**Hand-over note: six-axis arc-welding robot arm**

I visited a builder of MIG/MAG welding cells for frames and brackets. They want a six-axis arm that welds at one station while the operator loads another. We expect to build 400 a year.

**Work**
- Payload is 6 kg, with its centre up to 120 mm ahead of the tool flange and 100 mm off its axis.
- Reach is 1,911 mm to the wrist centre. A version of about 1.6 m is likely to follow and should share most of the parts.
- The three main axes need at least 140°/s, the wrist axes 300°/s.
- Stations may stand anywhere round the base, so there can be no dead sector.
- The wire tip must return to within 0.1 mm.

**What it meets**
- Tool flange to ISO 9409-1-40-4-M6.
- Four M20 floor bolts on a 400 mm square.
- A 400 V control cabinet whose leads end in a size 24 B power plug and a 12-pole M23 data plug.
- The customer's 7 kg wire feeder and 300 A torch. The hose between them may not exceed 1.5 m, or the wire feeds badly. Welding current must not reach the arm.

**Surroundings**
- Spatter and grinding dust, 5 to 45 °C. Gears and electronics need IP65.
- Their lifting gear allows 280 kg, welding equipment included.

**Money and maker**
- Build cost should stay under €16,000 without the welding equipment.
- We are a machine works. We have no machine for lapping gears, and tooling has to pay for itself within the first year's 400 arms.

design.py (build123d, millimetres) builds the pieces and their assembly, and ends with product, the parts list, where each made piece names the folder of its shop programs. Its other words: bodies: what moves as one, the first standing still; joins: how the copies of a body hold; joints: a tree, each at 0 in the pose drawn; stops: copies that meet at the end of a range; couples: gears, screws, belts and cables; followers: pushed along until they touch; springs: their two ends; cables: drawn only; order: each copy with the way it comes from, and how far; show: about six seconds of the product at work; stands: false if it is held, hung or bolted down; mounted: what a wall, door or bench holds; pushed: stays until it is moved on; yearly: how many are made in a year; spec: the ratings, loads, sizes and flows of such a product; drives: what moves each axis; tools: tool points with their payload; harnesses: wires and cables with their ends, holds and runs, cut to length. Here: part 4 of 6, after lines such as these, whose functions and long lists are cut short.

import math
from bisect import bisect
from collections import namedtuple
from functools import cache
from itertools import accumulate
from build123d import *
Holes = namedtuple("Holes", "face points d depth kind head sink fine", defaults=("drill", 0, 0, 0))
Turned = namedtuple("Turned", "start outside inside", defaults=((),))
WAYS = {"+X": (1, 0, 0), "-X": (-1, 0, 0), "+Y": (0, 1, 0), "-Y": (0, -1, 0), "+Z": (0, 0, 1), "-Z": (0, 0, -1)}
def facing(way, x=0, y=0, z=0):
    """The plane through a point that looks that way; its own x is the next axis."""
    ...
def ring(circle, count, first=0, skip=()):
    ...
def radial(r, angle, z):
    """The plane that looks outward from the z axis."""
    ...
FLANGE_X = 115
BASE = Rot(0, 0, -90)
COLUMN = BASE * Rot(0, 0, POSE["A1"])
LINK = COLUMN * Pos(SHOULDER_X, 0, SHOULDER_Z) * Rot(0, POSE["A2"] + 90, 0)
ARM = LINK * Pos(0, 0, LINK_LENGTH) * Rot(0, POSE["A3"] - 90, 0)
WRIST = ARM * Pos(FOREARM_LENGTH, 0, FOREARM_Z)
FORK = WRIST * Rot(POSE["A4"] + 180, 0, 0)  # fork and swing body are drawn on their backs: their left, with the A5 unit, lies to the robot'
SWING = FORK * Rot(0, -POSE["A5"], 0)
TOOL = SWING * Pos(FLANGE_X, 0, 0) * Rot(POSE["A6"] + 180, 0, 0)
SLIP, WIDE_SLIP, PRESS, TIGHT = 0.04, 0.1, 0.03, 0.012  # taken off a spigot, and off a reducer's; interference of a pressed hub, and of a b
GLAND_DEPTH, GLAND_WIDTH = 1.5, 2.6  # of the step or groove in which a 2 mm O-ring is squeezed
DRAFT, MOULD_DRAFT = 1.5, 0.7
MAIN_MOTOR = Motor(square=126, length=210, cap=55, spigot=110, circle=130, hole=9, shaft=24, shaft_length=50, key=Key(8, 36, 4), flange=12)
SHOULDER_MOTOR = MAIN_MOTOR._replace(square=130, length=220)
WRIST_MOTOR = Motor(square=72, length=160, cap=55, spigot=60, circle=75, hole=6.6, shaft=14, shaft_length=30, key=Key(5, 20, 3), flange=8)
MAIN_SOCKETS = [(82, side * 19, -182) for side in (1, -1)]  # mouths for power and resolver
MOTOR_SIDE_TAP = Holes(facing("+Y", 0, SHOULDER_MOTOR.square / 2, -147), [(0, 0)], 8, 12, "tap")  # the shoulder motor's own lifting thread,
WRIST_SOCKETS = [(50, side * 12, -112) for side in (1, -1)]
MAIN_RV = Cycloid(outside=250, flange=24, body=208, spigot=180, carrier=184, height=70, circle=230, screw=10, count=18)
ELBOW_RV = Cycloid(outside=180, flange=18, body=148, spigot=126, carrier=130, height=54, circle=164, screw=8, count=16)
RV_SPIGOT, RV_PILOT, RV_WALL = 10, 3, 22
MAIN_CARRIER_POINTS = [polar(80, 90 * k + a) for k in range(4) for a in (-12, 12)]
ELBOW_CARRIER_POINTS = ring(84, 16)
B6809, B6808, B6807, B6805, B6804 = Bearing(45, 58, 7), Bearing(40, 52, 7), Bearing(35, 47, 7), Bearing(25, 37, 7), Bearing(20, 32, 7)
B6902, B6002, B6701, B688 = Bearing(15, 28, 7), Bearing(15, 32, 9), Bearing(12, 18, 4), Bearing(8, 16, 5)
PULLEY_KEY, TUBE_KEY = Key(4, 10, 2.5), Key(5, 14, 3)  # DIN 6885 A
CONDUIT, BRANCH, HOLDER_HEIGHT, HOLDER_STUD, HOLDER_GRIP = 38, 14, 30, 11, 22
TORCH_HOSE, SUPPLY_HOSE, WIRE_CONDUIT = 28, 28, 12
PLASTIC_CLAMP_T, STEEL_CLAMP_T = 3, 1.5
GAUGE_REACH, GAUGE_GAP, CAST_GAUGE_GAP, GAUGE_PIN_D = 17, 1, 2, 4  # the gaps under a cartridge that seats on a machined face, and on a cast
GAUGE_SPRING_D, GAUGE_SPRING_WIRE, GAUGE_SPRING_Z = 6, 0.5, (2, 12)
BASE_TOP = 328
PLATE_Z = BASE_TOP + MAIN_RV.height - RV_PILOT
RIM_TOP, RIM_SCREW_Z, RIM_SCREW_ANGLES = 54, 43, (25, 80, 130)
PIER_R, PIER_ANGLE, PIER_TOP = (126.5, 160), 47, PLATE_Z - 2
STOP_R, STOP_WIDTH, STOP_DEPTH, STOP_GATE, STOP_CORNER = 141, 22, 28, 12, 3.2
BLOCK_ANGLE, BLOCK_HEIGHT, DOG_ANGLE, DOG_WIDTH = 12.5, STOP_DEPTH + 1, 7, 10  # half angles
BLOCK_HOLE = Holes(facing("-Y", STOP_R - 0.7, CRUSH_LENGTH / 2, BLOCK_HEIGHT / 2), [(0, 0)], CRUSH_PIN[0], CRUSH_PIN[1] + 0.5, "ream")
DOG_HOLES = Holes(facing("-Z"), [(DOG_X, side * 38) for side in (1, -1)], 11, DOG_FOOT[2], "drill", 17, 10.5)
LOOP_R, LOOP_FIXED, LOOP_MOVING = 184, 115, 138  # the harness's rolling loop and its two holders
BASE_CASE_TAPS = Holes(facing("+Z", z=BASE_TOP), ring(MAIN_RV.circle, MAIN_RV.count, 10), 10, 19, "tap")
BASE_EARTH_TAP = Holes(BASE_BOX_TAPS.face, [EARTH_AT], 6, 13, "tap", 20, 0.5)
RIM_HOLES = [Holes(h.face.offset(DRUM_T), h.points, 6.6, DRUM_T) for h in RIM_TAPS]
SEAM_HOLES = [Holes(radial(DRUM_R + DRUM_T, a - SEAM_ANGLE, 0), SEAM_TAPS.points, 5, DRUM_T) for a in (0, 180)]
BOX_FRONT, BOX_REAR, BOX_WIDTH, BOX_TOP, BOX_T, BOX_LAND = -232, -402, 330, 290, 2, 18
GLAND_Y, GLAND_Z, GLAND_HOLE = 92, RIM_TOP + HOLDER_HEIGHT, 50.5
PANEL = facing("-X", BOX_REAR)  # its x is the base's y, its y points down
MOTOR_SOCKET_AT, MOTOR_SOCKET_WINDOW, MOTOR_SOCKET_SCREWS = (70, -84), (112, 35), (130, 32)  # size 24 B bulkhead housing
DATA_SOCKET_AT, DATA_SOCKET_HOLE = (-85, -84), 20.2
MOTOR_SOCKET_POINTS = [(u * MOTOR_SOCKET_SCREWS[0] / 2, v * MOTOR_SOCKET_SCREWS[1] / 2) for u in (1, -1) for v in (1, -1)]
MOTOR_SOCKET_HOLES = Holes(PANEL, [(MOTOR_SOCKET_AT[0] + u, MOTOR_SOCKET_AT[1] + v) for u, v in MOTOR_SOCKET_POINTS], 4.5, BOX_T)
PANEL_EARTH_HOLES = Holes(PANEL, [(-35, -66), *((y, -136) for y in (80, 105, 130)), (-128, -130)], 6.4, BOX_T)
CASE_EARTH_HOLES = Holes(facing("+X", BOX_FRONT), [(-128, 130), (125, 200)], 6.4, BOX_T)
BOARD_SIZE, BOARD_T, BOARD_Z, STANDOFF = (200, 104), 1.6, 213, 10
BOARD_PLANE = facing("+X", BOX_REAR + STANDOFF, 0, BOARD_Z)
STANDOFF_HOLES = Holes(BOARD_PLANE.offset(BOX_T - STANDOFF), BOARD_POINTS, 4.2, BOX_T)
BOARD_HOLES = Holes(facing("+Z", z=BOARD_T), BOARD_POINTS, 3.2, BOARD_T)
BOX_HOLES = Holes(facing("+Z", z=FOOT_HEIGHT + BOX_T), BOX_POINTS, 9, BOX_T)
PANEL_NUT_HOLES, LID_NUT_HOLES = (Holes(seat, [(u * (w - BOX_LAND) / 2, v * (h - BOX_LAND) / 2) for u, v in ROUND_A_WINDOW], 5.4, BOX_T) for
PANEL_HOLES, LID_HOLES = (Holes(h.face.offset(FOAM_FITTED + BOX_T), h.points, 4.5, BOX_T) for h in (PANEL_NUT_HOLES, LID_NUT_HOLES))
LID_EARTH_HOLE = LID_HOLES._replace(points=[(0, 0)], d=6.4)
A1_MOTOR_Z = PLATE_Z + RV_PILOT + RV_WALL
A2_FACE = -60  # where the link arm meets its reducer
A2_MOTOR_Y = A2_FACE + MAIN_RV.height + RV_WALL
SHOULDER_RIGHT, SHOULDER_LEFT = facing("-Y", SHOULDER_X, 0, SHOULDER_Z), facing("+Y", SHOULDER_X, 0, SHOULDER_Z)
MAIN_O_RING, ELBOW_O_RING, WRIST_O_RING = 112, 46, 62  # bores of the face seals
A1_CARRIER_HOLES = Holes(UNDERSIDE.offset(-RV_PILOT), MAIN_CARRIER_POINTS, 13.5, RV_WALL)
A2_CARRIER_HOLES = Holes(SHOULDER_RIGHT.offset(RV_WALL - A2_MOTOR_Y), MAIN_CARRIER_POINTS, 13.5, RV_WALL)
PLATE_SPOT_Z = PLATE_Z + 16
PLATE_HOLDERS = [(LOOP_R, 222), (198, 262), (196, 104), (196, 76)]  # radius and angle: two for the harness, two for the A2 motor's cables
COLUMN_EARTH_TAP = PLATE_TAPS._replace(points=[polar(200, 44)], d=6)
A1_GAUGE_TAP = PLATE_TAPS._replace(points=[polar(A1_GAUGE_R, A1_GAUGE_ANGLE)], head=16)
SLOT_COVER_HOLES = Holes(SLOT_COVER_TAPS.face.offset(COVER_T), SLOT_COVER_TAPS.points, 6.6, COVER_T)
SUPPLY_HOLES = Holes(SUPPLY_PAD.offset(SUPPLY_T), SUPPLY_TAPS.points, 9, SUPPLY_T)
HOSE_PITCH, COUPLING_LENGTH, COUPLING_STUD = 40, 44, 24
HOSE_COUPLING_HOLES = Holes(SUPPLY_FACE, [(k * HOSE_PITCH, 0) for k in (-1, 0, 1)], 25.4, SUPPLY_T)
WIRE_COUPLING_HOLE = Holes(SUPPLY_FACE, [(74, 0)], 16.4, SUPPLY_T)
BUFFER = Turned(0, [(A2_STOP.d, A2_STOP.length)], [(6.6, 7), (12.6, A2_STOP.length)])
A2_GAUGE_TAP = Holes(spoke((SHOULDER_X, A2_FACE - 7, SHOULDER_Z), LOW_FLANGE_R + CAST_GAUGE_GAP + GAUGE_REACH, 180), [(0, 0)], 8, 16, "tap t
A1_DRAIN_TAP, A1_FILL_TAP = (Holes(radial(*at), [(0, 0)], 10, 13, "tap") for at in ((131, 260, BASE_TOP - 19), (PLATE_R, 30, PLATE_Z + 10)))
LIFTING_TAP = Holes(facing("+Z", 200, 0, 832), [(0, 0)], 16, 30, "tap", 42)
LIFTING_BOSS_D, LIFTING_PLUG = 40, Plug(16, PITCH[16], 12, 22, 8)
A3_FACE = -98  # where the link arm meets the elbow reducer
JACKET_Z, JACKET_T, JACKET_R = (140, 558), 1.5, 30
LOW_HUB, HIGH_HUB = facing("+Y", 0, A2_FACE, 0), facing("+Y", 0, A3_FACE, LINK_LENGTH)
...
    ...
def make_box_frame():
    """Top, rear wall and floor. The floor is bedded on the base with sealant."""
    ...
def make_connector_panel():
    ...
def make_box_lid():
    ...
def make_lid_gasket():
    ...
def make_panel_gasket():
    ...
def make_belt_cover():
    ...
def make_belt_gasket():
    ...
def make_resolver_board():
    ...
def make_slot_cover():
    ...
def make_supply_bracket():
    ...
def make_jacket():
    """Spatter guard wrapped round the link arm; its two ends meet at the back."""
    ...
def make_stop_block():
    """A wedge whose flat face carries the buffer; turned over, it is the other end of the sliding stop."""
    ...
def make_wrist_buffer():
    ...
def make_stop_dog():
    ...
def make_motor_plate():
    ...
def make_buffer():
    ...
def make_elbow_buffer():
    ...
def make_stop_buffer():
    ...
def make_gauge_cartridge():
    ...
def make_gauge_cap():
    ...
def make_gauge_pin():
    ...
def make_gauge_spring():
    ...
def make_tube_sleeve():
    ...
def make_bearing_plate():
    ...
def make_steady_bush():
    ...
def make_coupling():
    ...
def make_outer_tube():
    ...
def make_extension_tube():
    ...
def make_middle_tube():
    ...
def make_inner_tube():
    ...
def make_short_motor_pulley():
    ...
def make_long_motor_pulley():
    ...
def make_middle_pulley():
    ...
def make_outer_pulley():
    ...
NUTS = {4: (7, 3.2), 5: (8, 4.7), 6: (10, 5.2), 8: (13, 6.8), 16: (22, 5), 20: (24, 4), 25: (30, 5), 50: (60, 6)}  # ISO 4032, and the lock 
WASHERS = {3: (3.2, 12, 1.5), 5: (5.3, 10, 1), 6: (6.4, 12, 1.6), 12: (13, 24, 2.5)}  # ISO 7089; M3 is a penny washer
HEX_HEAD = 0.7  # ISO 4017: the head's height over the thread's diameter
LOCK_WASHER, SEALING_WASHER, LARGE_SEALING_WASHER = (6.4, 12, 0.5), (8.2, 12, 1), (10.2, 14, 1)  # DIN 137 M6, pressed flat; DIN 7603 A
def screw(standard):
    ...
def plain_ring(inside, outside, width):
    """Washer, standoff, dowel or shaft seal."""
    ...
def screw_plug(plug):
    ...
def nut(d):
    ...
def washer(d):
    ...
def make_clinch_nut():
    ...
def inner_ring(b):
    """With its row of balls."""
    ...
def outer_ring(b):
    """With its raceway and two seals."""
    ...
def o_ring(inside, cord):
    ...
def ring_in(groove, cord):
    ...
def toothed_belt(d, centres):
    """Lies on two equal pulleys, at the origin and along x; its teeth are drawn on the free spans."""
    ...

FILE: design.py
def belt_loop(grow):
    """What a wrist belt encloses: round its two pulleys, and under the roller that presses on its back."""
    r, reach, roller = WRIST_PULLEY_D / 2 + grow, (WRIST_PULLEY_D + B6002.outside) / 2 + BELT_BACK, Vector(ROLLER_AT)
    edges, touches = [Edge.make_line((0, -r), (-CROSS_X, -r))], []
    for centre, side in ((Vector(), 1), (Vector(-CROSS_X, 0), -1)):
        normal = (roller - centre).normalized().rotate(Axis.Z, side * math.degrees(math.acos(reach / (roller - centre).length)))
        touches.append(roller - normal * (reach - r))
        edges += [Edge.make_three_point_arc(centre + (0, -r), centre + (-side * r, 0), centre + normal * r), Edge.make_line(centre + normal * r, touches[-1])]
    return Face(Wire([*edges, Edge.make_three_point_arc(touches[0], roller + (0, r - reach), touches[1])]))


def make_wrist_belt():
    """Its teeth are drawn on the straight span."""
    with BuildPart() as part:
        with BuildSketch():
            add(belt_loop(BELT_BACK))
            add(belt_loop(0), mode=Mode.SUBTRACT)
            with Locations((-CROSS_X / 2, 0.6 - WRIST_PULLEY_D / 2)), GridLocations(BELT_PITCH, 0, int(-CROSS_X / BELT_PITCH) - 4, 1):
                Circle(1.45)
        extrude(amount=BELT_WIDTH)
    return part.part


def holder(d, height, stud, length, wall=PLASTIC_CLAMP_T):
    """Hinged conduit holder on a threaded stud, or with a tapped foot if the length is negative; the conduit runs along x."""
    with BuildPart() as part:
        Cylinder(min(10, d / 2), height, align=UP)
        grip = min(HOLDER_GRIP, d + 2)
        add(rod(d + 2 * wall, -grip / 2, grip / 2, facing("+X", z=height)))
        add(rod(stud, *sorted((-length, 0))), mode=Mode.ADD if length > 0 else Mode.SUBTRACT)
        add(rod(d + 0.4, -20, 20, facing("+X", z=height)), mode=Mode.SUBTRACT)
    return part.part


def make_conduit_gland():
    return turned_piece(Turned(-12, [(50, 0), (58, 6), (CONDUIT + 10, 16)], [(CONDUIT + 0.4, 16)]))


def bulkhead_coupling(thread, hose):
    """With the hose's plug and its union nut."""
    return turned_piece(Turned(-COUPLING_STUD, [(thread, 0), (hose + 8, 6), (hose, 10), (hose + 9, 30), (hose + 4, COUPLING_LENGTH)], [(thread - 10, -4), (0, COUPLING_LENGTH)]))


def make_motor_socket():
    with BuildPart() as part:
        with BuildSketch():
            RectangleRounded(MOTOR_SOCKET_SCREWS[0] + 10, MOTOR_SOCKET_SCREWS[1] + 11, 4)
        extrude(amount=4)
        with BuildSketch():
            RectangleRounded(120, 43, 6)
        extrude(amount=28)
        with Locations((0, 0, -8)):
            Box(MOTOR_SOCKET_WINDOW[0] - 6, MOTOR_SOCKET_WINDOW[1] - 1, 8, align=UP)
        with Locations((0, 0, 12)), GridLocations(17.5, 0, 6, 1):
            Box(15, 32, 16, align=UP, mode=Mode.SUBTRACT)
        drill(Holes(facing("+Z", z=4), MOTOR_SOCKET_POINTS, 4.5, 4))
    return part.part


def make_data_socket():
    return turned_piece(Turned(-10, [(20, 0), (28, 4), (23, 22)], [(0, 8), (19, 22)]))


# ================================================================ bought motors: flange face on z = 0, shaft along +z
def motor_case(m):
    """Housing with stator and bearings, and the rear cap over brake and resolver."""
    joint = m.cap - m.length
    with BuildPart() as part:
        with BuildSketch():
            RectangleRounded(m.square, m.square, 0.08 * m.square)
        extrude(amount=joint)
        if m is SHOULDER_MOTOR:
            add(panel(facing("-Z", z=joint), (m.square - 4, m.square - 4), 0.08 * m.square, m.cap, DRAFT))
        with BuildSketch(Plane.XY.offset(-m.flange)):
            with Locations(*ring(m.circle + math.sqrt(2) * (m.square - 1.8 * m.hole), 4, 45)):
                RectangleRounded(m.square, m.square, 0.8 * m.hole)
        extrude(amount=-m.length, mode=Mode.SUBTRACT)
        add(spun([(0, joint), (m.circle / 2 - 0.9 * m.hole, joint), (m.circle / 2 - 0.9 * m.hole, -m.length, 5), (0, -m.length)]))
        add(spun([(0, 0), (m.spigot / 2 - 0.02, 0), (m.spigot / 2 - 0.02, 2.5), (m.spigot / 2 - 0.5, 3), (0, 3)]))
        if m is not WRIST_MOTOR:
            with Locations((50, 0, MAIN_SOCKETS[0][2])):
                Box(30, 76, 44)
            add([rod(26, -20, 0, facing("+X", *p)) for p in MAIN_SOCKETS])
            add(spun([(55.5, 0), (58.4, 0), (58.4, -1.6), (55.5, -1.6)]), mode=Mode.SUBTRACT)  # O-ring groove
        else:
            with Locations((42, 0, WRIST_SOCKETS[0][2] - 24)):
                Box(38, 43, 24)
            add([rod(19, -14, 0, facing("+Z", *p)) for p in WRIST_SOCKETS])
        add([rod(m.shaft + 1.1, 6 - m.length, 4), rod(0.5 * m.square + 1, joint + 14, -19), rod(0.66 * m.square, 4 - m.length, joint)], mode=Mode.SUBTRACT)
        drill(Holes(Plane.XY, ring(m.circle, 4, 45), m.hole, m.flange))
        if m is SHOULDER_MOTOR:
            drill(MOTOR_SIDE_TAP)
    return part.part


def motor_rotor(m):
    steps = [(m.shaft + 1, m.cap - m.length + 14.1), (0.5 * m.square, -19.1), (m.shaft + 1, 5), (m.shaft, m.shaft_length)]
    with BuildPart() as part:
        add(turned_piece(Turned(8 - m.length, steps)))
        extrude(key_outline(m.key, m.shaft, m.shaft_length / 2 + 2), m.key.w)
        if m is not WRIST_MOTOR:
            drill(Holes(facing("+Z", z=m.shaft_length), [(0, 0)], 8, 20, "tap"))
    return part.part


def motor_brake(m):
    return turned_piece(Turned(m.cap - m.length - 30, [(0.66 * m.square, m.cap - m.length)], [(m.shaft + 2, m.cap - m.length)]))


def motor_resolver(m):
    return turned_piece(Turned(4 - m.length, [(0.66 * m.square, 8 - m.length), (m.shaft + 26, 22 - m.length)], [(m.shaft + 2, 22 - m.length)]))


# ================================================================ bought cycloidal reducers: the case's joint face on z = 0, the motor toward +z
def case_taps(rv):
    return Holes(facing("-Z"), ring(rv.circle, rv.count), rv.screw, rv.flange, "tap through")


def carrier_taps(rv):
    points, d, depth = (MAIN_CARRIER_POINTS, 12, 18.5) if rv is MAIN_RV else (ELBOW_CARRIER_POINTS, 8, 11.5)
    return Holes(facing("+Z", z=rv.height), points, d, depth, "tap through")


def bearing_room(rv):
    """Inner and outer diameter and width of the two main bearings, and the height at which the upper one ends."""
    return rv.spigot - 44, rv.spigot - 14, 14, rv.height - carrier_taps(rv).depth - 3


def cycloid_case(rv):
    inside, outside, width, top = bearing_room(rv)
    steps = [(31, -6), (outside, width), (outside - 12, top - width), (outside, top - 1), (rv.carrier + 1, rv.height - 8)]
    with BuildPart() as part:
        add(turned_piece(Turned(-RV_SPIGOT, [(rv.spigot - 6, -5), (rv.spigot - WIDE_SLIP, 0), (rv.outside, rv.flange), (rv.body, rv.height - 8)], steps), case_taps(rv)))
        add(spun([(rv.spigot / 2 - 1.6, -3.8), (rv.spigot, -3.8), (rv.spigot, -1), (rv.spigot / 2 - 1.6, -1)]), mode=Mode.SUBTRACT)  # O-ring groove
        drill(Holes(facing("+Z", z=rv.flange), ring(rv.circle, rv.count, 180 / rv.count), rv.screw + 1, rv.flange))
    return part.part


def cycloid_carrier(rv):
    """The carrier with its crankshafts and two cycloidal discs."""
    inside, outside, width, top = bearing_room(rv)
    steps = [(inside + 12, 0), (inside, width + 1), (outside - 13, top - width - 1), (inside, top), (rv.carrier - WIDE_SLIP, rv.height)]
    return turned_piece(Turned(-5, steps, [(31, 30), (40, rv.height)]), carrier_taps(rv))


def main_bearing(rv):
    inside, outside, width, top = bearing_room(rv)
    return plain_ring(inside + 0.1, outside, width - 0.1)


def input_gear(length, neck, seat):
    """Keyed on the motor's shaft and drawn against its end by a central screw, clear of its shoulder; in the motor's frame."""
    m, start = MAIN_MOTOR, 6
    with BuildPart() as part:
        add(turned_piece(Turned(start, [(36, m.shaft_length + 2), (neck, length)], [(m.shaft + 0.02, m.shaft_length), (9, seat), (14, length)])))
        cut_keyway(m.key, m.shaft, start, m.shaft_length - 2)
    return part.part


# ================================================================ bought strain-wave units: the case's back on z = 0, the output toward +z
ROLL_CASE_TAPS = Holes(facing("-Z"), ROLL_CASE_HOLES.points, 4, 8, "tap")
ROLL_OUTPUT_TAPS = Holes(facing("+Z", z=ROLL_UNIT_LENGTH), ADAPTER_INNER_HOLES.points, 4, 10, "tap")
BEND_OUTPUT_TAPS, TWIST_OUTPUT_TAPS = (Holes(facing("+Z", z=FLAT_LENGTH), points, d, 8, "tap") for points, d in ((BEND_OUTPUT_POINTS, 5), (FLANGE_HOLES.points, 3)))
TWIST_PIN_HOLE = Holes(TWIST_OUTPUT_TAPS.face, FLANGE_PIN_HOLE.points, 6, 8.5, "ream")
BEND_INPUT_TAP = Holes(facing("-Z", z=CHEEK_OUT - SHAFT_END), [(0, 0)], 4, 9, "tap")


def make_roll_unit_case():
    return turned_piece(Turned(0, [(ROLL_UNIT_D - SLIP, 34)], [(ROLL_HUB_D + 0.1, 6), (58, 20), (76, 30), (ROLL_OUTPUT_D + 0.4, 34)]), ROLL_CASE_TAPS)


def make_roll_unit_output():
    steps = [(56, 20.05), (75.9, 29.95), (ROLL_OUTPUT_D - SLIP, ROLL_UNIT_LENGTH)]
    return turned_piece(Turned(8, steps, [(52, 26), (ROLL_HUB_D + 0.1, ROLL_UNIT_LENGTH)]), ROLL_OUTPUT_TAPS)


def make_roll_wave_generator():
    hub, end = ROLL_HUB_D - 0.1, ROLL_UNIT_LENGTH - 1
    with BuildPart() as part:
        add(turned_piece(Turned(ROLL_HUB_END - ROLL_UNIT_X, [(hub, 6.1), (36, 9), (51.6, 18), (36, 25.9), (hub, end)], [(21, end)])))
        extrude(key_outline(TUBE_KEY, ROLL_HUB_D, ROLL_KEY_X - ROLL_UNIT_X), TUBE_KEY.w)
    return part.part


def flat_unit_case(covered):
    outside, inside = [(FLAT_UNIT_D - SLIP, FLAT_CASE)], [(47, 12), (55, 18), (FLAT_OUTPUT_D + 0.4, FLAT_CASE)]
    blank = Turned(-5, [(44, 0), *outside], [(15.1, 2), *inside]) if covered else Turned(0, outside, inside)
    return turned_piece(blank, Holes(facing("+Z", z=FLAT_CASE), FLAT_CASE_POINTS, 3.4, FLAT_CASE))


def flat_unit_output(*holes):
    return turned_piece(Turned(2.5, [(46.6, 12.05), (54.9, 17.95), (FLAT_OUTPUT_D - SLIP, FLAT_LENGTH)], [(44.6, 13), (22, FLAT_LENGTH)]), *holes)


def make_bend_wave_generator():
    with BuildPart() as part:
        add(turned_piece(Turned(CHEEK_OUT - SHAFT_END, [(PULLEY_BORE - 0.02, CHEEK_OUT - PULLEY_Z), (15, 2.1), (20, 3), (44.4, 9)]), BEND_INPUT_TAP))
        extrude(key_outline(PULLEY_KEY, PULLEY_BORE, CHEEK_OUT - KEY_Z), PULLEY_KEY.w)
    return part.part


def make_twist_wave_generator():
    low = PULLEY_Z - TWIST_UNIT_X
    with BuildPart() as part:
        add(turned_piece(Turned(low, [(20, 3), (44.4, low + 15)], [(PULLEY_BORE, low + 15)])))
        cut_keyway(PULLEY_KEY, PULLEY_BORE, low, low + 15)
    return part.part


# ================================================================ bought welding equipment
CLUTCH_TAPS = Holes(facing("+Z", z=CLUTCH_END), HOLDER_HOLES.points, 5, 11, "tap")
CLUTCH_HOLES = Holes(facing("+Z", z=40), INSULATING_TAPS.points, 5.5, 28, "drill", 9.5, 8)

CLUTCH_DOWELS = [Holes(facing("-Z", z=INSULATING_T), [(x, -y) for x, y in INSULATING_DOWELS.points], 6, 8, "ream"), Holes(CLUTCH_TAPS.face, HOLDER_DOWELS.points, 6, 7, "ream")]
CLUTCH_SOCKET = (24, 0, CLUTCH_D / 2 + 6)


def feeder_housing():
    """Round the drive rolls: bevelled shoulders, a sloping back, and a brow over the keys."""
    (rear, front), (right, left), (wide, high), top = FEEDER_X, FEEDER_Y, FEEDER_SHOULDER, FEEDER_TOP
    across = [(right + 10, FEEDER_WAIST - 8), (right, FEEDER_WAIST), (right, top - high), (right + wide, top), (left - wide + 6, top, 10), (left, top - high, 10),
              (left, FEEDER_WAIST + 30, 40), (left - 18, FEEDER_WAIST - 8)]
    side = [(rear - 14, FEEDER_Z), (front - 30, FEEDER_Z), (front, FEEDER_WAIST + 8, 16), (front, 264), (front + 10, top - 8, 4), (front + 8, top + 1), (rear + 4, top + 1), (rear - 6, top - 24, 30)]
    with BuildPart() as part:
        extrude(outline(across, Plane.YZ), 200, both=True)
        extrude(outline(side, Plane.XZ), 200, both=True, mode=Mode.INTERSECT)
        extrude(outline([(rear - 12, right, 14), (front + 10, right, 22), (front + 10, left, 26), (rear - 12, left, 26)]), top, mode=Mode.INTERSECT)
        add(panel(facing("+X", front, 8, 279), (96, 22), 6, 12), mode=Mode.SUBTRACT)
        add([spun([(0, 0), (7, 0), (7, 5, 2), (0, 5)], facing("+X", front, y, 279)) for y in (-20, 8, 36)])  # keys: wire forward, wire back, gas test
        add([panel(facing("+Y", x, left - 3, 250), (52, 5), 2, 4) for x in range(-90, 50, 14)], mode=Mode.SUBTRACT)  # vents
    return part.part


def feeder_base():
    """The motor housing, on a foot with four lugs and an arch in each side."""
    (rear, front), half = FEEDER_BASE_X, FEEDER_BASE_WIDTH / 2
    side = [(rear + 8, FEEDER_Z - 12), (front - 8, FEEDER_Z - 12), (front, FEEDER_Z + 12, 30), (front, 206, 14), (rear, 206, 22), (rear, FEEDER_Z + 12, 30)]
    with BuildPart() as part:
        extrude(outline(side, Plane.XZ), half, both=True)
        fillet(part.edges().filter_by(Axis.Y, reverse=True).filter_by(lambda edge: edge.center().Z > FEEDER_Z - 11), 10)
        face_off(facing("-Z", z=FEEDER_Z))
        with BuildSketch(Plane.XY.offset(FEEDER_Z)):
            for x, y in FEEDER_POINTS:
                SlotCenterPoint((x - math.copysign(30, x) * (x > 0), 0.7 * y), (x, y), 26)
        extrude(amount=5)
        for way in ("+Y", "-Y"):
            flank = facing(way, -12, 0, FEEDER_Z - 14).offset(half)
            add(rod(84, -1, 10, flank) - rod(68, -1, 10, flank))
            add(rod(68, -8, 0, flank), mode=Mode.SUBTRACT)
        face_off(facing("-Z", z=FEEDER_Z), 60)
    return part.part


def feeder_coupling(d, plane=Plane.XY):
    return spun([(0, 0), (d / 2, 0, 1), (d / 2, 12, 2), (d / 2 - 4, 12), (d / 2 - 4, 18), (0, 18)], plane)


def make_feeder_chassis():
    """With the torch connector in front and the hoses' clamp behind; in the forearm's frame."""
    front, inlet = FEEDER_X[1], Plane(FEEDER_INLET * facing("+X").location)
    with BuildPart() as part:
        add([feeder_housing(), feeder_base()])
        add(spun([(0, front - FEEDER_OUTLET[0] - 6), (27, front - FEEDER_OUTLET[0] - 6), (27, -118, 3), (21, -116), (21, -30), (16, 0), (0, 0)], facing("+X", *FEEDER_OUTLET)))
        add([rod(45, -z - 5, -z, facing("+X", *FEEDER_OUTLET)) for z in range(34, 100, 12)])  # ribs of the hose's grip
        add([rod(d, 0, 26, facing("+X", front - 4, y, z)) for d, y, z in ((22, 25, 246), (16, 20, 208), (16, 46, 208))])
        add([feeder_coupling(d, facing("+X", FEEDER_BASE_X[1] + 4, y, z)) for d, y, z in FEEDER_COUPLINGS])
        add([rod(d - 4, -10, 4, facing("+X", FEEDER_BASE_X[1], y, z)) for d, y, z in (*FEEDER_COUPLINGS, AIR_COUPLING)])
        add(panel(inlet, INLET_SIZE, 22, INLET_LENGTH))
        add([panel(inlet.offset(x), [size + 8 for size in INLET_SIZE], 16, 16) for x in (4, 56)])
        add([panel(facing("+Z", x, FEEDER_Y[0] + FEEDER_SHOULDER[0] + 9, FEEDER_TOP), (44, 16), 5, 9, 10) for x in HINGE_X])
        add(WIRE_INLET * rod(WIRE_CONDUIT + 6, 0, 40, facing("+X")))
        drill(FEEDER_HOLES, DOOR_TAPS, HOOD_TAPS, AIR_TAP, *FEEDER_CASE_TAPS)
    return part.part


def make_feeder_door():
    """Covers the four drive rolls, and reaches over the shoulder to its hinges."""
    side, (wide, high), top = FEEDER_Y[0], FEEDER_SHOULDER, FEEDER_TOP
    across = [(side, FEEDER_WAIST), (side - DOOR_DEPTH, FEEDER_WAIST + 2, 5), (side - DOOR_DEPTH, 274, 8), (side + wide, top + 3), (side + wide, top), (side, top - high)]
    with BuildPart() as part:
        extrude(outline(across, Plane.YZ.offset(DOOR_X[0])), DOOR_X[1] - DOOR_X[0], dir=(1, 0, 0))
        add(panel(facing("-Y", sum(DOOR_X) / 2, side - DOOR_DEPTH + 1.5, 230), (72, 194), 5, 2), mode=Mode.SUBTRACT)  # pane in its frame
        for x, way in zip(DOOR_X, (1, -1)):
            extrude(outline([(side + 1, 190), (side - 26, 191, 3), (side - 26, 270, 4), (side + 1, 287)], Plane.YZ.offset(x)), 5, dir=(way, 0, 0), mode=Mode.SUBTRACT)
        drill(Holes(DOOR_TAPS.face.offset(DOOR_DEPTH), DOOR_TAPS.points, 4.5, DOOR_DEPTH, "drill", 8, DOOR_DEPTH - 4))
    return part.part


def make_feeder_hood():
    """A crowned lid, notched for the door's hinges."""
    (rear, front), right, top = FEEDER_X, FEEDER_Y[0] + FEEDER_SHOULDER[0] + 0.5, FEEDER_TOP
    with BuildPart() as part:
        add(body([(x, right + narrow, 60 - narrow, top, top + high, 3.5, top) for x, narrow, high in
                  ((rear + 6, 8, 9), (rear + 28, 0, HOOD_HEIGHT - 4), (-20, 0, HOOD_HEIGHT), (front - 30, 0, HOOD_HEIGHT - 3), (front + 6, 8, 6))]))
        for x in HINGE_X:
            extrude(outline([(x - 38, right - 1), (x + 38, right - 1), (x + 24, right + 22, 6), (x - 24, right + 22, 6)], Plane.XY.offset(top - 1)), HOOD_HEIGHT + 2, mode=Mode.SUBTRACT)
        drill(Holes(HOOD_TAPS.face.offset(HOOD_HEIGHT), HOOD_TAPS.points, 4.5, HOOD_HEIGHT, "drill", 8, HOOD_HEIGHT - 4))
    return part.part


def make_collision_clutch():
    with BuildPart() as part:
        add(turned_piece(Turned(INSULATING_T, [(CLUTCH_D, 17), (CLUTCH_D - 1, 32), (CLUTCH_D, 40), (50, 52), (44, CLUTCH_END)]), CLUTCH_HOLES, CLUTCH_TAPS, *CLUTCH_DOWELS))
        add([Solid.make_torus(25, 2.6, Plane.XY.offset(z)) for z in (43, 48.6)])  # folds of its boot
        add(rod(10, -8, 0, radial(CLUTCH_SOCKET[2], 90, CLUTCH_SOCKET[0])))
    return part.part


def make_torch_grip():
    """The hose's end with its clamping shank; along the torch's axis."""
    with BuildPart() as part:
        revolve(outline([(0, TORCH_BACK), (17, TORCH_BACK), (20, 70), (29, 74, 3), (29, CLAMP_X[0] - 10, 3), (22, CLAMP_X[0]), (TORCH_SHANK / 2, CLAMP_X[0]),
                         (TORCH_SHANK / 2, GRIP_END), (10, GRIP_END), (10, GRIP_END + 10), (0, GRIP_END + 10)], Plane.XZ))
    return part.part


def make_torch_neck():
    """The swan neck with its union nut."""
    with BuildPart() as part:
        revolve(outline([(0, GRIP_END + 11), (10, GRIP_END + 11), (10, GRIP_END), (18, GRIP_END), (14, NECK_START - 6), (15, NECK_START - 6), (15, NECK_START), (0, NECK_START)], Plane.XZ))
        with BuildLine() as path:
            FilletPolyline((0, 0, NECK_START), (0, 0, NECK_KNEE), NOZZLE_PLANE.origin, radius=90)
        with BuildSketch(Plane.XY.offset(NECK_START)):
            Circle(10)
        sweep(path=path.line)
        add([rod(16, 0, 12, NOZZLE_PLANE), rod(11, 12, 34, NOZZLE_PLANE)])
        add(rod(8, 24, 34, NOZZLE_PLANE), mode=Mode.SUBTRACT)
    return part.part


def make_gas_nozzle():
    with BuildPart() as part:
        revolve(outline([(8, 0), (12, 0), (12, NOZZLE - 30), (8.5, NOZZLE), (7, NOZZLE), (10, NOZZLE - 30), (10, 12), (8, 12)], Plane.XZ))
    return part.part


def make_contact_tip():
    return turned_piece(Turned(26, [(8, 34), (10, NOZZLE - 2)], [(1.2, NOZZLE - 2)]))


# ================================================================ where the copies stand
def spot(frame, x=0, y=0, z=0):
    return [round(v, 4) for v in (frame * Pos(x, y, z)).position]


def way(frame, x=0, y=0, z=0):
    return [round(v, 7) for v in ((frame * Pos(x, y, z)).position - frame.position).normalized()]


def shaft_frame(frame, apex_x, axis, mate, teeth=0):
    """A bevel shaft with a gap toward its mate's axis, or, if its teeth are given, a tooth."""
    return frame * Plane((apex_x, 0, 0), x_dir=WAYS[mate], z_dir=WAYS[axis]).location * Rot(0, 0, 180 / teeth if teeth else 0)


def on_holes(frame, *patterns, lift=0, behind=False):
    """A place at each hole: lift above its face or counterbore, or turned round at its far end."""
    end = lambda h: Pos(0, 0, -h.depth) * FLIP if behind else Pos(0, 0, lift - h.sink)
    return [frame * h.face.location * Pos(*p) * end(h) for h in patterns for p in h.points]


def on_washers(d, places):
    return [place * Pos(0, 0, WASHERS[d][2]) for place in places]


FLIP = Rot(180, 0, 0)
MAIN_CASES = [BASE * Pos(0, 0, BASE_TOP), LINK * LOW_HUB.location]
MAIN_CARRIERS = [COLUMN * Pos(0, 0, BASE_TOP), COLUMN * SHOULDER_LEFT.offset(A2_FACE).location]
ELBOW_CASE, ELBOW_CARRIER = LINK * HIGH_HUB.location, ARM * facing("+Y", y=A3_FACE).location
MAIN_MOTORS = [COLUMN * Pos(0, 0, A1_MOTOR_Z) * Rot(0, 180, 0), COLUMN * SHOULDER_LEFT.offset(A2_MOTOR_Y).location * Rot(0, 180, 0),
               ARM * Plane((0, A3_MOTOR_Y, 0), x_dir=(-1, 0, 0), z_dir=(0, -1, 0)).location]
WRIST_MOTORS = [ARM * face.location * FLIP for face in WRIST_MOTOR_FACES]
MOTOR_LINES = [ARM * facing("+X", z=face.origin.Z).location for face in WRIST_MOTOR_FACES]
TUBES = MOTOR_LINES[2]
EXTENSION_AT, HOUSING_AT = TUBES * Pos(0, 0, ARM_FRONT), TUBES * Pos(0, 0, ARM_FRONT + EXTENSION)
ROLL_UNIT, ADAPTER_AT = WRIST * facing("+X", ROLL_UNIT_X).location, FORK * facing("+X", FORK_REAR - ADAPTER_T).location
BEND_UNIT, BEND_OUTPUT = (frame * facing("-Y", y=CHEEK_OUT).location for frame in (FORK, SWING))
TWIST_UNIT, TWIST_OUTPUT = SWING * facing("+X", TWIST_UNIT_X).location, TOOL * facing("+X", TWIST_UNIT_X - FLANGE_X).location
FLANGE_AT, TOOL_AXIS = TOOL * facing("+X", -FLANGE_T).location, TOOL * facing("+X").location
TORCH_AT = TOOL * facing("+X", z=TORCH_Z).location
INPUT_SHAFTS = shaft_frame(FORK, CROSS_X, "-X", "-Y")
LARGE_SHAFT_AT = shaft_frame(FORK, CROSS_X, "+Y", "-X", LARGE_BEVEL.teeth)
SMALL_SHAFTS = [shaft_frame(FORK, CROSS_X, "-Y", "-X", SMALL_BEVEL.teeth), shaft_frame(SWING, 0, "-Y", "+X", SMALL_BEVEL.teeth), shaft_frame(SWING, 0, "+X", "+Y")]
SHORT_CARTRIDGES = [FORK * face.offset(-CHEEK_OUT).location for face in (CROSS_BACK, CROSS_LEFT)]
LONG_CARTRIDGES = [FORK * face.offset(-CHEEK_OUT).location for face in (CROSS_RIGHT, FORK_RIGHT)] + [SWING * facing("+X").location]
PULLEY_SHAFTS = [*SMALL_SHAFTS[:2], LARGE_SHAFT_AT, FORK * facing("+Y").location]
WRIST_PULLEYS = [frame * (Pos(0, 0, PULLEY_Z + 15) * FLIP if k % 2 else Pos(0, 0, PULLEY_Z)) for k, frame in enumerate(PULLEY_SHAFTS)]
SHAFT_ENDS = [frame * Pos(0, 0, PULLEY_Z + 15) for frame in (*PULLEY_SHAFTS, SMALL_SHAFTS[2])]
WRIST_BELTS = [FORK * Plane((CROSS_X, side * (CHEEK_OUT + ROLLER_Z), 0), x_dir=(1, 0, 0), z_dir=(0, side, 0)).location for side in (-1, 1)]
ECCENTRICS = [frame * Pos(*ROLLER_AT, -ROLLER_Z) for frame in WRIST_BELTS]
STEADIES = [TUBES * Pos(0, 0, x) for x in STEADY_X]
ARM_BELTS = [TUBES * Pos(0, 0, x) * Rot(0, 0, turn) for x, turn in ((A4_BELT_X, 90), (A5_BELT_X, -90))]
GASKETS = [FORK * Rot(turn, 0, 0) * Pos(0, 0, CHEEK_OUT) for turn in (90, -90)]
FORK_PLUGS, SWING_PLUGS = on_holes(FORK, *FORK_GREASE_TAPS), on_holes(SWING, *SWING_GREASE_TAPS)
SIDE_COVERS = [frame * Pos(0, 0, GASKET_FITTED) for frame in GASKETS]
SUPPORT = WRIST * Pos(BAND_X, 0, 0)
SADDLE_AT = SUPPORT * Pos(0, 0, SADDLE_Z)
SPRING_SOCKETS = [SUPPORT * Pos(0, 0, HOUSING_D / 2 + BAND_T), SADDLE_AT * FLIP]
MOTOR_SOCKET, DATA_SOCKET = (BASE * PANEL.location * Pos(*p) for p in (MOTOR_SOCKET_AT, DATA_SOCKET_AT))
GLAND = BASE * facing("+X", BOX_FRONT, GLAND_Y, GLAND_Z).location
PLATE_PLACES = [COLUMN * Rot(0, 0, a) * Pos(r, 0, PLATE_SPOT_Z) * Rot(0, 0, 90) for r, a in PLATE_HOLDERS]
HOSE_COUPLINGS, (WIRE_COUPLING,) = (on_holes(COLUMN, holes) for holes in (HOSE_COUPLING_HOLES, WIRE_COUPLING_HOLE))
HOLDERS = [BASE * Rot(0, 0, LOOP_FIXED) * Pos(LOOP_R, 0, RIM_TOP) * Rot(0, 0, -90), COLUMN * Rot(0, 0, LOOP_MOVING) * Pos(LOOP_R, 0, PLATE_Z) * Rot(0, 0, 90) * FLIP]
ARM_HOLDERS = [*PLATE_PLACES[:2], ARM * ELBOW_HOLDER_TAP.face.location * Rot(0, 0, 90 + ELBOW_HOLDER_TURN), ARM * LIP_HOLE.face.location * Rot(0, 0, -90)]
TUNNEL_HOLDERS = on_holes(LINK, *TUNNEL_HOLES, behind=True)
STOP_AT, DOG_AT = BASE * Pos(0, 0, PIER_TOP - STOP_DEPTH), COLUMN * Pos(0, 0, PLATE_Z)
A2_BUFFERS, A3_BUFFERS, A5_BUFFER = on_holes(LINK, *A2_BUFFER_TAPS), on_holes(LINK, *A3_BUFFER_TAPS), FORK * Pos(CROSS_X, 0, 0) * Rot(90, 0, 0)
A4_GAUGE_LIFT = ADAPTER_D / 2 + GAUGE_GAP + GAUGE_REACH - A4_GAUGE_TAP.face.origin.X
GAUGES = on_holes(COLUMN, A1_GAUGE_TAP, A2_GAUGE_TAP) + on_holes(ARM, A3_GAUGE_TAP) + on_holes(HOUSING_AT, A4_GAUGE_TAP, lift=A4_GAUGE_LIFT) + on_holes(FORK, A5_GAUGE_TAP)
# each dowel's place, and the copy that it is pressed into
DOWELS = [(place, copy) for frame, holes, sunk, copy in [
    (ARM, ARM_REAR_DOWELS, 8, "Arm housing-1"), (FLANGE_AT, FLANGE_PIN_HOLE, 6, "Tool flange-1"), (TWIST_OUTPUT, TWIST_PIN_HOLE, 8.5, "Twist unit output-1"), (ARM, ARM_FRONT_DOWEL, 7, "Arm housing-1"),
    (EXTENSION_AT, EXTENSION_DOWELS[1], 7, "Extension-1"), (TOOL_AXIS, CLUTCH_DOWELS[0], 8, "Collision clutch-1"), (TOOL_AXIS, CLUTCH_DOWELS[1], 7, "Collision clutch-1")]
    for place in on_holes(frame, holes, lift=-sunk)]
MAIN_INPUT = (MAIN_RV.height + RV_WALL + 9, 30, 80)
ELBOW_INPUT = (A3_MOTOR_Y - A3_FACE + 9, 30, 135)
CARRIER_SEATS = on_holes(COLUMN, A1_CARRIER_HOLES, A2_CARRIER_HOLES, behind=True)
BUFFER_SEATS, SMALL_BUFFER_SEATS = ([p * Pos(0, 0, piece.inside[0][1]) for p in places] for piece, places in ((BUFFER, A2_BUFFERS), (ELBOW_BUFFER, A3_BUFFERS)))
EARTH_STUDS = on_holes(BASE, BASE_EARTH_TAP) + on_holes(COLUMN, COLUMN_EARTH_TAP) + on_holes(ARM, ARM_EARTH_TAP) + on_holes(LINK, LINK_EARTH_TAP, behind=True)
EARTH_POINTS = EARTH_STUDS + on_holes(BASE, PANEL_EARTH_HOLES, CASE_EARTH_HOLES, LID_EARTH_HOLE, behind=True)
TERMINAL_T = 0.8  # one ring terminal and a spring washer lie between the two nuts of each earth point


def motor_screws(frames, m):
    return [p for frame in frames for p in on_holes(frame, Holes(Plane.XY, ring(m.circle, 4, 45), m.hole, m.flange), behind=True)]


# Screws and nuts go in with medium thread locker; oil plugs, and the wrist buffer's screw, which enters a gear room, with sealant; and earth points dry, on bare metal.
# Flange sealant, over the whole face, closes the joints of motor plate, A6 motor, elbow carrier, extension, fork adapter and fork, the A5 unit's case, and both faces of the A6 unit.
# The wrist's two gear rooms are filled to two thirds with fluid grease. They work in every attitude and so have no vent: warming by 40 K makes 0.2 bar, which their seals bear
SCREWS = {
    "A1 case screw": ("ISO4762 M10x40", on_holes(BASE, BASE_CASE_TAPS, lift=MAIN_RV.flange)),
    "Carrier screw": ("ISO4762 M12x40", on_washers(12, CARRIER_SEATS)),
    "Main motor screw": ("ISO4762 M8x25", motor_screws(MAIN_MOTORS, MAIN_MOTOR)),
    "Main gear screw": ("ISO4762 M8x45", [frame * Pos(0, 0, MAIN_INPUT[2]) for frame in MAIN_MOTORS[:2]]),
    "Elbow gear screw": ("ISO4762 M8x100", [MAIN_MOTORS[2] * Pos(0, 0, ELBOW_INPUT[2] + SEALING_WASHER[2])]),
    "Shoulder screw": ("ISO4762 M10x35", on_holes(LINK, LINK_LOW_HOLES)),
    "Elbow screw": ("ISO4762 M8x25", on_holes(LINK, LINK_HIGH_HOLES)),
    "Shoulder back screw": ("ISO4762 M10x40", on_holes(LINK, LINK_LOW_TAPS, lift=MAIN_RV.flange)),
    "Elbow back screw": ("ISO4762 M8x35", on_holes(LINK, LINK_HIGH_TAPS, lift=ELBOW_RV.flange)),
    "Elbow carrier screw": ("ISO4762 M8x25", on_holes(ARM, A3_CARRIER_HOLES)),
    "Buffer screw": ("ISO4762 M6x20", on_washers(6, BUFFER_SEATS)),
    "Small buffer screw": ("ISO4762 M5x12", SMALL_BUFFER_SEATS + on_holes(A5_BUFFER, WRIST_BUFFER_HOLE)),
    "Dog screw": ("ISO4762 M10x25", on_holes(DOG_AT, DOG_HOLES)),
    "Large oil plug": ("ISO4026 M10x10", on_holes(BASE, A1_DRAIN_TAP) + on_holes(COLUMN, A1_FILL_TAP)),
    "Small oil plug": ("ISO4026 M6x8", on_holes(LINK, *LINK_OIL_TAPS)),
    "Drum screw": ("ISO7380 M6x12", on_holes(BASE, *RIM_HOLES)),
    "Seam screw": ("ISO7380 M3x5", on_washers(3, on_holes(BASE, *SEAM_HOLES))),
    "Box screw": ("ISO4762 M8x16", on_holes(BASE, BOX_HOLES)),
    "Lid screw": ("ISO7380 M4x10", on_holes(BASE, LID_HOLES)),
    "Panel screw": ("ISO7380 M4x10", on_holes(BASE, PANEL_HOLES)),
    "Socket screw": ("ISO4762 M4x12", on_holes(BASE, MOTOR_SOCKET_HOLES, lift=4)),
    "Earth screw": ("ISO7380 M6x16", on_holes(BASE, PANEL_EARTH_HOLES, CASE_EARTH_HOLES, LID_EARTH_HOLE)),
    "Earth stud": ("ISO4026 M6x25", [p * Pos(0, 0, 15) for p in EARTH_STUDS]),
    "Board screw": ("ISO7380 M3x6", on_holes(BASE * BOARD_PLANE.location, BOARD_HOLES)),
    "Supply screw": ("ISO4762 M8x16", on_holes(COLUMN, SUPPLY_HOLES)),
    "Slot cover screw": ("ISO7380 M6x12", on_holes(COLUMN, SLOT_COVER_HOLES)),
    "Tunnel screw": ("ISO10642 M6x20", on_holes(LINK, *TUNNEL_HOLES)),
    "Jacket stud": ("ISO7380 M6x12", on_holes(LINK, *stud_taps(), lift=JACKET_T + 0.1)),
    "Retainer screw": ("ISO7380 M4x8", on_holes(ARM, RETAINER_TAPS, lift=END_WASHER_T)),
    "Motor plate screw": ("ISO4762 M6x20", on_holes(ARM, MOTOR_PLATE_HOLES)),
    "Wrist motor screw": ("ISO4762 M5x16", on_washers(5, motor_screws(WRIST_MOTORS, WRIST_MOTOR))),
    "Pulley set screw": ("ISO4026 M5x6", [p for frame in MOTOR_LINES[:2] for p in on_holes(frame, PULLEY_SET_TAP)]),
    "Tube set screw": ("ISO4026 M5x6", on_holes(TUBES, *OUTER_SET_TAPS, *MIDDLE_SET_TAPS, COUPLING_SET_TAP)),
    "Jack screw": ("ISO4017 M5x25", on_holes(ARM, *JACK_TAPS, lift=MOTOR_PITCH - WRIST_MOTOR.square - 5 * HEX_HEAD)),
    "Belt cover screw": ("ISO7380 M4x10", on_holes(ARM, BELT_COVER_HOLES)),
    "Extension screw": ("ISO4762 M6x25", on_holes(EXTENSION_AT, EXTENSION_HOLES, behind=True)),
    "Wrist screw": ("ISO4762 M6x20", on_holes(HOUSING_AT, HOUSING_HOLES, behind=True)),
    "Roll case screw": ("ISO4762 M4x16", on_holes(HOUSING_AT, ROLL_CASE_HOLES)),
    "Roll output screw": ("ISO4762 M4x16", on_holes(ADAPTER_AT, ADAPTER_INNER_HOLES)),
    "Fork screw": ("ISO4762 M4x20", on_holes(ADAPTER_AT, ADAPTER_OUTER_HOLES, behind=True)),
    "Cartridge screw": ("ISO7380 M4x12", [p for frames, h in ((SHORT_CARTRIDGES, SHORT_CARTRIDGE_HOLES), (LONG_CARTRIDGES, LONG_CARTRIDGE_HOLES)) for frame in frames for p in on_holes(frame, h)]),
    "Shaft end screw": ("ISO7380 M4x8", [p * Pos(0, 0, END_WASHER_T) for p in SHAFT_ENDS]),
    "Flat unit screw": ("ISO4762 M3x25", on_holes(FORK, FORK_LEFT_TAPS[2], lift=FLAT_CASE) + on_holes(SWING, SWING_TAPS[1], lift=FLAT_CASE)),

    "Swing screw": ("ISO4762 M5x12", on_holes(SWING, SWING_HOLES)),
    "Flange screw": ("ISO4762 M3x12", on_holes(FLANGE_AT, FLANGE_HOLES)),
    "Eccentric screw": ("ISO7380 M5x30", [p for frame in ECCENTRICS for p in on_holes(frame, ECCENTRIC_HOLE)]),
    "Cover screw": ("ISO4762 M3x16", [p for frame, cheek in zip(SIDE_COVERS, CHEEKS) for p in on_holes(frame, SIDE_COVER_HOLES[cheek])]),
    "Bracket screw": ("ISO4762 M8x16", on_holes(ARM, BRACKET_HOLES)),
    "Feeder screw": ("ISO4762 M6x12", on_holes(ARM, FEEDER_HOLES)),
    "Feeder cover screw": ("ISO4762 M4x12", on_holes(ARM, DOOR_TAPS, HOOD_TAPS, lift=4)),
    "Feeder case screw": ("ISO7380 M5x8", on_holes(ARM, *FEEDER_CASE_TAPS)),
    "Motor side screw": ("ISO7380 M8x10", on_holes(MAIN_MOTORS[1], MOTOR_SIDE_TAP)),
    "Band screw": ("ISO4762 M6x16", on_holes(SUPPORT, BAND_HOLES)),
    "Spring set screw": ("ISO4026 M5x5", on_holes(SPRING_SOCKETS[0], *SOCKET_TAPS, lift=1) + on_holes(SPRING_SOCKETS[1], *SOCKET_TAPS, lift=1)),
    "Strap screw": ("ISO7380 M5x12", on_holes(SADDLE_AT, SADDLE_HOLES, lift=HOSE_STRAP_T)),
    "Tool screw": ("ISO7380 M6x16", on_washers(6, on_holes(TOOL_AXIS, INSULATING_HOLES))),
    "Clutch screw": ("ISO4762 M5x30", on_holes(TOOL_AXIS, CLUTCH_HOLES)),
    "Holder screw": ("ISO4762 M5x25", on_holes(TOOL, HOLDER_HOLES)),
    "Clamp screw": ("ISO4762 M6x35", on_holes(TOOL, CLAMP_HOLE)),
}


def screws(name):
    standard, places = SCREWS[name]
    return [place * screw(standard) for place in places]


def each(places, piece, *heights):
    """A copy at each place, or at each of the heights along each place's axis."""
    return [place * Pos(0, 0, z) * piece for place in places for z in heights or [0]]


if __name__ == "__main__":
    assembly = Compound(children=[
        BASE * make_base(),  # Base-1
        *each([STOP_AT, STOP_AT * Pos(0, 0, BLOCK_HEIGHT) * FLIP], make_stop_block()),  # Stop block
        STOP_AT * BLOCK_HOLE.face.location * make_stop_buffer(),  # Stop buffer-1
        BASE * make_left_drum(),  # Left drum-1
        BASE * make_right_drum(),  # Right drum-1
        *each([BASE, BASE * Rot(0, 0, 180)], make_seam_strap()),  # Seam strap
        BASE * make_connector_panel(),  # Connector panel-1
        BASE * make_box_front(),  # Box front-1
        BASE * make_box_lid(),  # Box lid-1
        BASE * make_box_frame(),  # Box frame-1
        BASE * make_lid_gasket(),  # Lid gasket-1
        BASE * make_panel_gasket(),  # Panel gasket-1
        BASE * BOARD_PLANE.location * make_resolver_board(),  # Resolver board-1
        *each(on_holes(BASE, STANDOFF_HOLES, lift=-BOX_T), plain_ring(3, 4.2, STANDOFF)),  # Standoff
        MOTOR_SOCKET * make_motor_socket(),  # Motor socket-1
        *each(on_holes(BASE, MOTOR_SOCKET_HOLES, behind=True), nut(4)),  # Socket nut
        *each(on_holes(BASE, PANEL_NUT_HOLES, LID_NUT_HOLES, behind=True), make_clinch_nut()),  # Clinch nut
        *each(EARTH_POINTS, nut(6), 0, NUTS[6][1] + TERMINAL_T + LOCK_WASHER[2]),  # Earth nut
        *each(EARTH_POINTS, plain_ring(*LOCK_WASHER), NUTS[6][1] + TERMINAL_T),  # Earth washer
        *each(on_holes(BASE, *SEAM_HOLES), washer(3)),  # Seam washer
        DATA_SOCKET * make_data_socket(),  # Data socket-1
        DATA_SOCKET * Pos(0, 0, -BOX_T - 4) * nut(20),  # Data socket nut-1
        GLAND * make_conduit_gland(),  # Conduit gland-1
        GLAND * Pos(0, 0, -BOX_T - 6) * nut(50),  # Gland nut-1
        *each(HOLDERS, holder(CONDUIT, HOLDER_HEIGHT, 8, HOLDER_STUD, STEEL_CLAMP_T)),  # Conduit holder
        *each(MAIN_CASES, cycloid_case(MAIN_RV)),  # Main reducer case
        *each(MAIN_CARRIERS, cycloid_carrier(MAIN_RV)),  # Main reducer carrier
        *each(MAIN_CASES, main_bearing(MAIN_RV), 0.1, bearing_room(MAIN_RV)[3] - 14),  # Main reducer bearing
        *each(MAIN_MOTORS[:2], input_gear(*MAIN_INPUT)),  # Main input gear
        *each(MAIN_CASES, o_ring(MAIN_RV.spigot - 3.2, 2), -2.4),  # Main reducer O-ring
        *each(MAIN_MOTORS[::2], motor_case(MAIN_MOTOR)),  # Main motor
        *each(MAIN_MOTORS[::2], motor_rotor(MAIN_MOTOR)),  # Main rotor
        *each(MAIN_MOTORS[::2], motor_brake(MAIN_MOTOR)),  # Main brake
        *each(MAIN_MOTORS[::2], motor_resolver(MAIN_MOTOR)),  # Main resolver
        MAIN_MOTORS[1] * motor_case(SHOULDER_MOTOR),  # Shoulder motor-1
        MAIN_MOTORS[1] * motor_rotor(SHOULDER_MOTOR),  # Shoulder rotor-1
        MAIN_MOTORS[1] * motor_brake(SHOULDER_MOTOR),  # Shoulder brake-1
        MAIN_MOTORS[1] * motor_resolver(SHOULDER_MOTOR),  # Shoulder resolver-1
        *each(MAIN_MOTORS, o_ring(MAIN_O_RING, 2), -0.6),  # Motor O-ring
        *each(MAIN_CARRIERS, o_ring(MAIN_O_RING, 2), MAIN_RV.height + GLAND_DEPTH / 2),  # Carrier O-ring
        *each(CARRIER_SEATS, washer(12)),  # Carrier washer
        COLUMN * make_column(),  # Column-1
        *each(on_holes(COLUMN, LIFTING_TAP), screw_plug(LIFTING_PLUG)),  # Eyebolt plug
        DOG_AT * make_stop_dog(),  # Stop dog-1
        COLUMN * make_slot_cover(),  # Slot cover-1
        COLUMN * make_supply_bracket(),  # Supply bracket-1
        *each(HOSE_COUPLINGS, bulkhead_coupling(25, SUPPLY_HOSE)),  # Hose coupling
        *each(on_holes(COLUMN, HOSE_COUPLING_HOLES, behind=True), nut(25)),  # Hose coupling nut
        WIRE_COUPLING * bulkhead_coupling(16, WIRE_CONDUIT + 2),  # Wire coupling-1
        *each(on_holes(COLUMN, WIRE_COUPLING_HOLE, behind=True), nut(16)),  # Wire coupling nut
        *each(PLATE_PLACES[2:], holder(BRANCH, HOLDER_HEIGHT, 8, HOLDER_STUD)),  # Cable holder
        *each(on_holes(ARM, LIP_HOLE, behind=True), nut(8)),  # Holder nut
        *each(ARM_HOLDERS, holder(CONDUIT, HOLDER_HEIGHT, 8, HOLDER_STUD)),  # Arm holder
        *each(TUNNEL_HOLDERS, holder(CONDUIT, HOLDER_HEIGHT, 6, -10)),  # Tunnel holder
        *each(A2_BUFFERS, make_buffer()),  # Buffer
        *each(A3_BUFFERS, make_elbow_buffer()),  # Elbow buffer
        A5_BUFFER * make_wrist_buffer(),  # Wrist buffer-1
        *each(BUFFER_SEATS, washer(6)),  # Buffer washer
        *each(GAUGES, make_gauge_cartridge()),  # Gauge cartridge
        *each(GAUGES, make_gauge_pin()),  # Gauge pin
        *each(GAUGES, make_gauge_spring(), GAUGE_SPRING_Z[0]),  # Gauge spring
        *each(GAUGES, make_gauge_cap()),  # Gauge cap
        LINK * make_link_arm(),  # Link arm-1
        LINK * make_jacket(),  # Jacket-1
        ELBOW_CASE * cycloid_case(ELBOW_RV),  # Elbow reducer case-1
        ELBOW_CARRIER * cycloid_carrier(ELBOW_RV),  # Elbow reducer carrier-1
        *each([ELBOW_CASE], main_bearing(ELBOW_RV), 0.1, bearing_room(ELBOW_RV)[3] - 14),  # Elbow reducer bearing
        MAIN_MOTORS[2] * input_gear(*ELBOW_INPUT),  # Elbow input gear-1
        *each([MAIN_MOTORS[2] * Pos(0, 0, ELBOW_INPUT[2]), *SWING_PLUGS], plain_ring(*SEALING_WASHER)),  # Sealing washer
        ELBOW_CASE * Pos(0, 0, -2.4) * o_ring(ELBOW_RV.spigot - 3.2, 2),  # Elbow reducer O-ring-1
        ELBOW_CARRIER * Pos(0, 0, ELBOW_RV.height + GLAND_DEPTH / 2) * o_ring(ELBOW_O_RING, 2),  # Elbow carrier O-ring-1
        ELBOW_CARRIER * Pos(0, 0, ELBOW_RV.height + GLAND_DEPTH + 1) * plain_ring(ELBOW_INPUT[1], 42, 7),  # Elbow shaft seal-1
        ARM * make_arm_housing(),  # Arm housing-1
        ARM * make_motor_plate(),  # Motor plate-1
        ARM * make_belt_gasket(),  # Belt gasket-1
        ARM * make_belt_cover(),  # Belt cover-1
        *each(on_holes(ARM, *JACK_TAPS), nut(5)),  # Jack nut
        *each([place for place, _ in DOWELS], plain_ring(0, 6, 14)),  # Dowel
        *each(WRIST_MOTORS, motor_case(WRIST_MOTOR)),  # Wrist motor
        *each(WRIST_MOTORS, motor_rotor(WRIST_MOTOR)),  # Wrist rotor
        *each(WRIST_MOTORS, motor_brake(WRIST_MOTOR)),  # Wrist brake
        *each(WRIST_MOTORS, motor_resolver(WRIST_MOTOR)),  # Wrist resolver
        *each(WRIST_MOTORS[:2], o_ring(WRIST_O_RING, 2), GLAND_DEPTH / 2),  # Wrist motor O-ring
        *each(motor_screws(WRIST_MOTORS, WRIST_MOTOR), washer(5)),  # Wrist motor washer
        MOTOR_LINES[0] * make_long_motor_pulley(),  # Long motor pulley-1
        MOTOR_LINES[1] * make_short_motor_pulley(),  # Short motor pulley-1
        TUBES * make_outer_pulley(),  # Outer pulley-1
        TUBES * make_middle_pulley(),  # Middle pulley-1
        *each(ARM_BELTS, toothed_belt(ARM_PULLEY_D, MOTOR_PITCH)),  # Arm belt
        TUBES * make_coupling(),  # Coupling-1
        *each(on_holes(TUBES, COUPLING_PIN_HOLE, lift=-22.75), plain_ring(0, 3, 22)),  # Coupling pin
        TUBES * make_outer_tube(),  # Outer tube-1
        TUBES * make_tube_sleeve(),  # Tube sleeve-1
        TUBES * make_extension_tube(),  # Extension tube-1
        EXTENSION_AT * make_bearing_plate(),  # Bearing plate-1
        EXTENSION_AT * Pos(0, 0, sum(PLATE_GROOVE[1:]) / 2) * o_ring(*PLATE_O_RING),  # Plate O-ring-1
        TUBES * Pos(0, 0, SLEEVE_BEARING_X) * outer_ring(B6809),  # Sleeve bearing outer-1
        TUBES * Pos(0, 0, SLEEVE_BEARING_X) * inner_ring(B6809),  # Sleeve bearing inner-1
        TUBES * make_middle_tube(),  # Middle tube-1
        TUBES * ring_in(TUBE_GROOVE, 1.5),  # Tube O-ring-1
        TUBES * make_inner_tube(),  # Inner tube-1
        *each(STEADIES, make_steady_bush()),  # Steady bush
        *each(STEADIES, o_ring(STEADY_GROOVE[0], 1.5), sum(STEADY_GROOVE[1:]) / 2),  # Steady O-ring
        *each(STEADIES, outer_ring(B6701)),  # Steady bearing outer
        *each(STEADIES, inner_ring(B6701)),  # Steady bearing inner
        TUBES * Pos(0, 0, TUBE_BEARING_X) * outer_ring(B6807),  # Outer tube bearing outer-1
        TUBES * Pos(0, 0, TUBE_BEARING_X) * inner_ring(B6807),  # Outer tube bearing inner-1
        *each([TUBES], outer_ring(B6805), MIDDLE_BEARING_X, SLEEVE_BEARING_X),  # Middle tube bearing outer
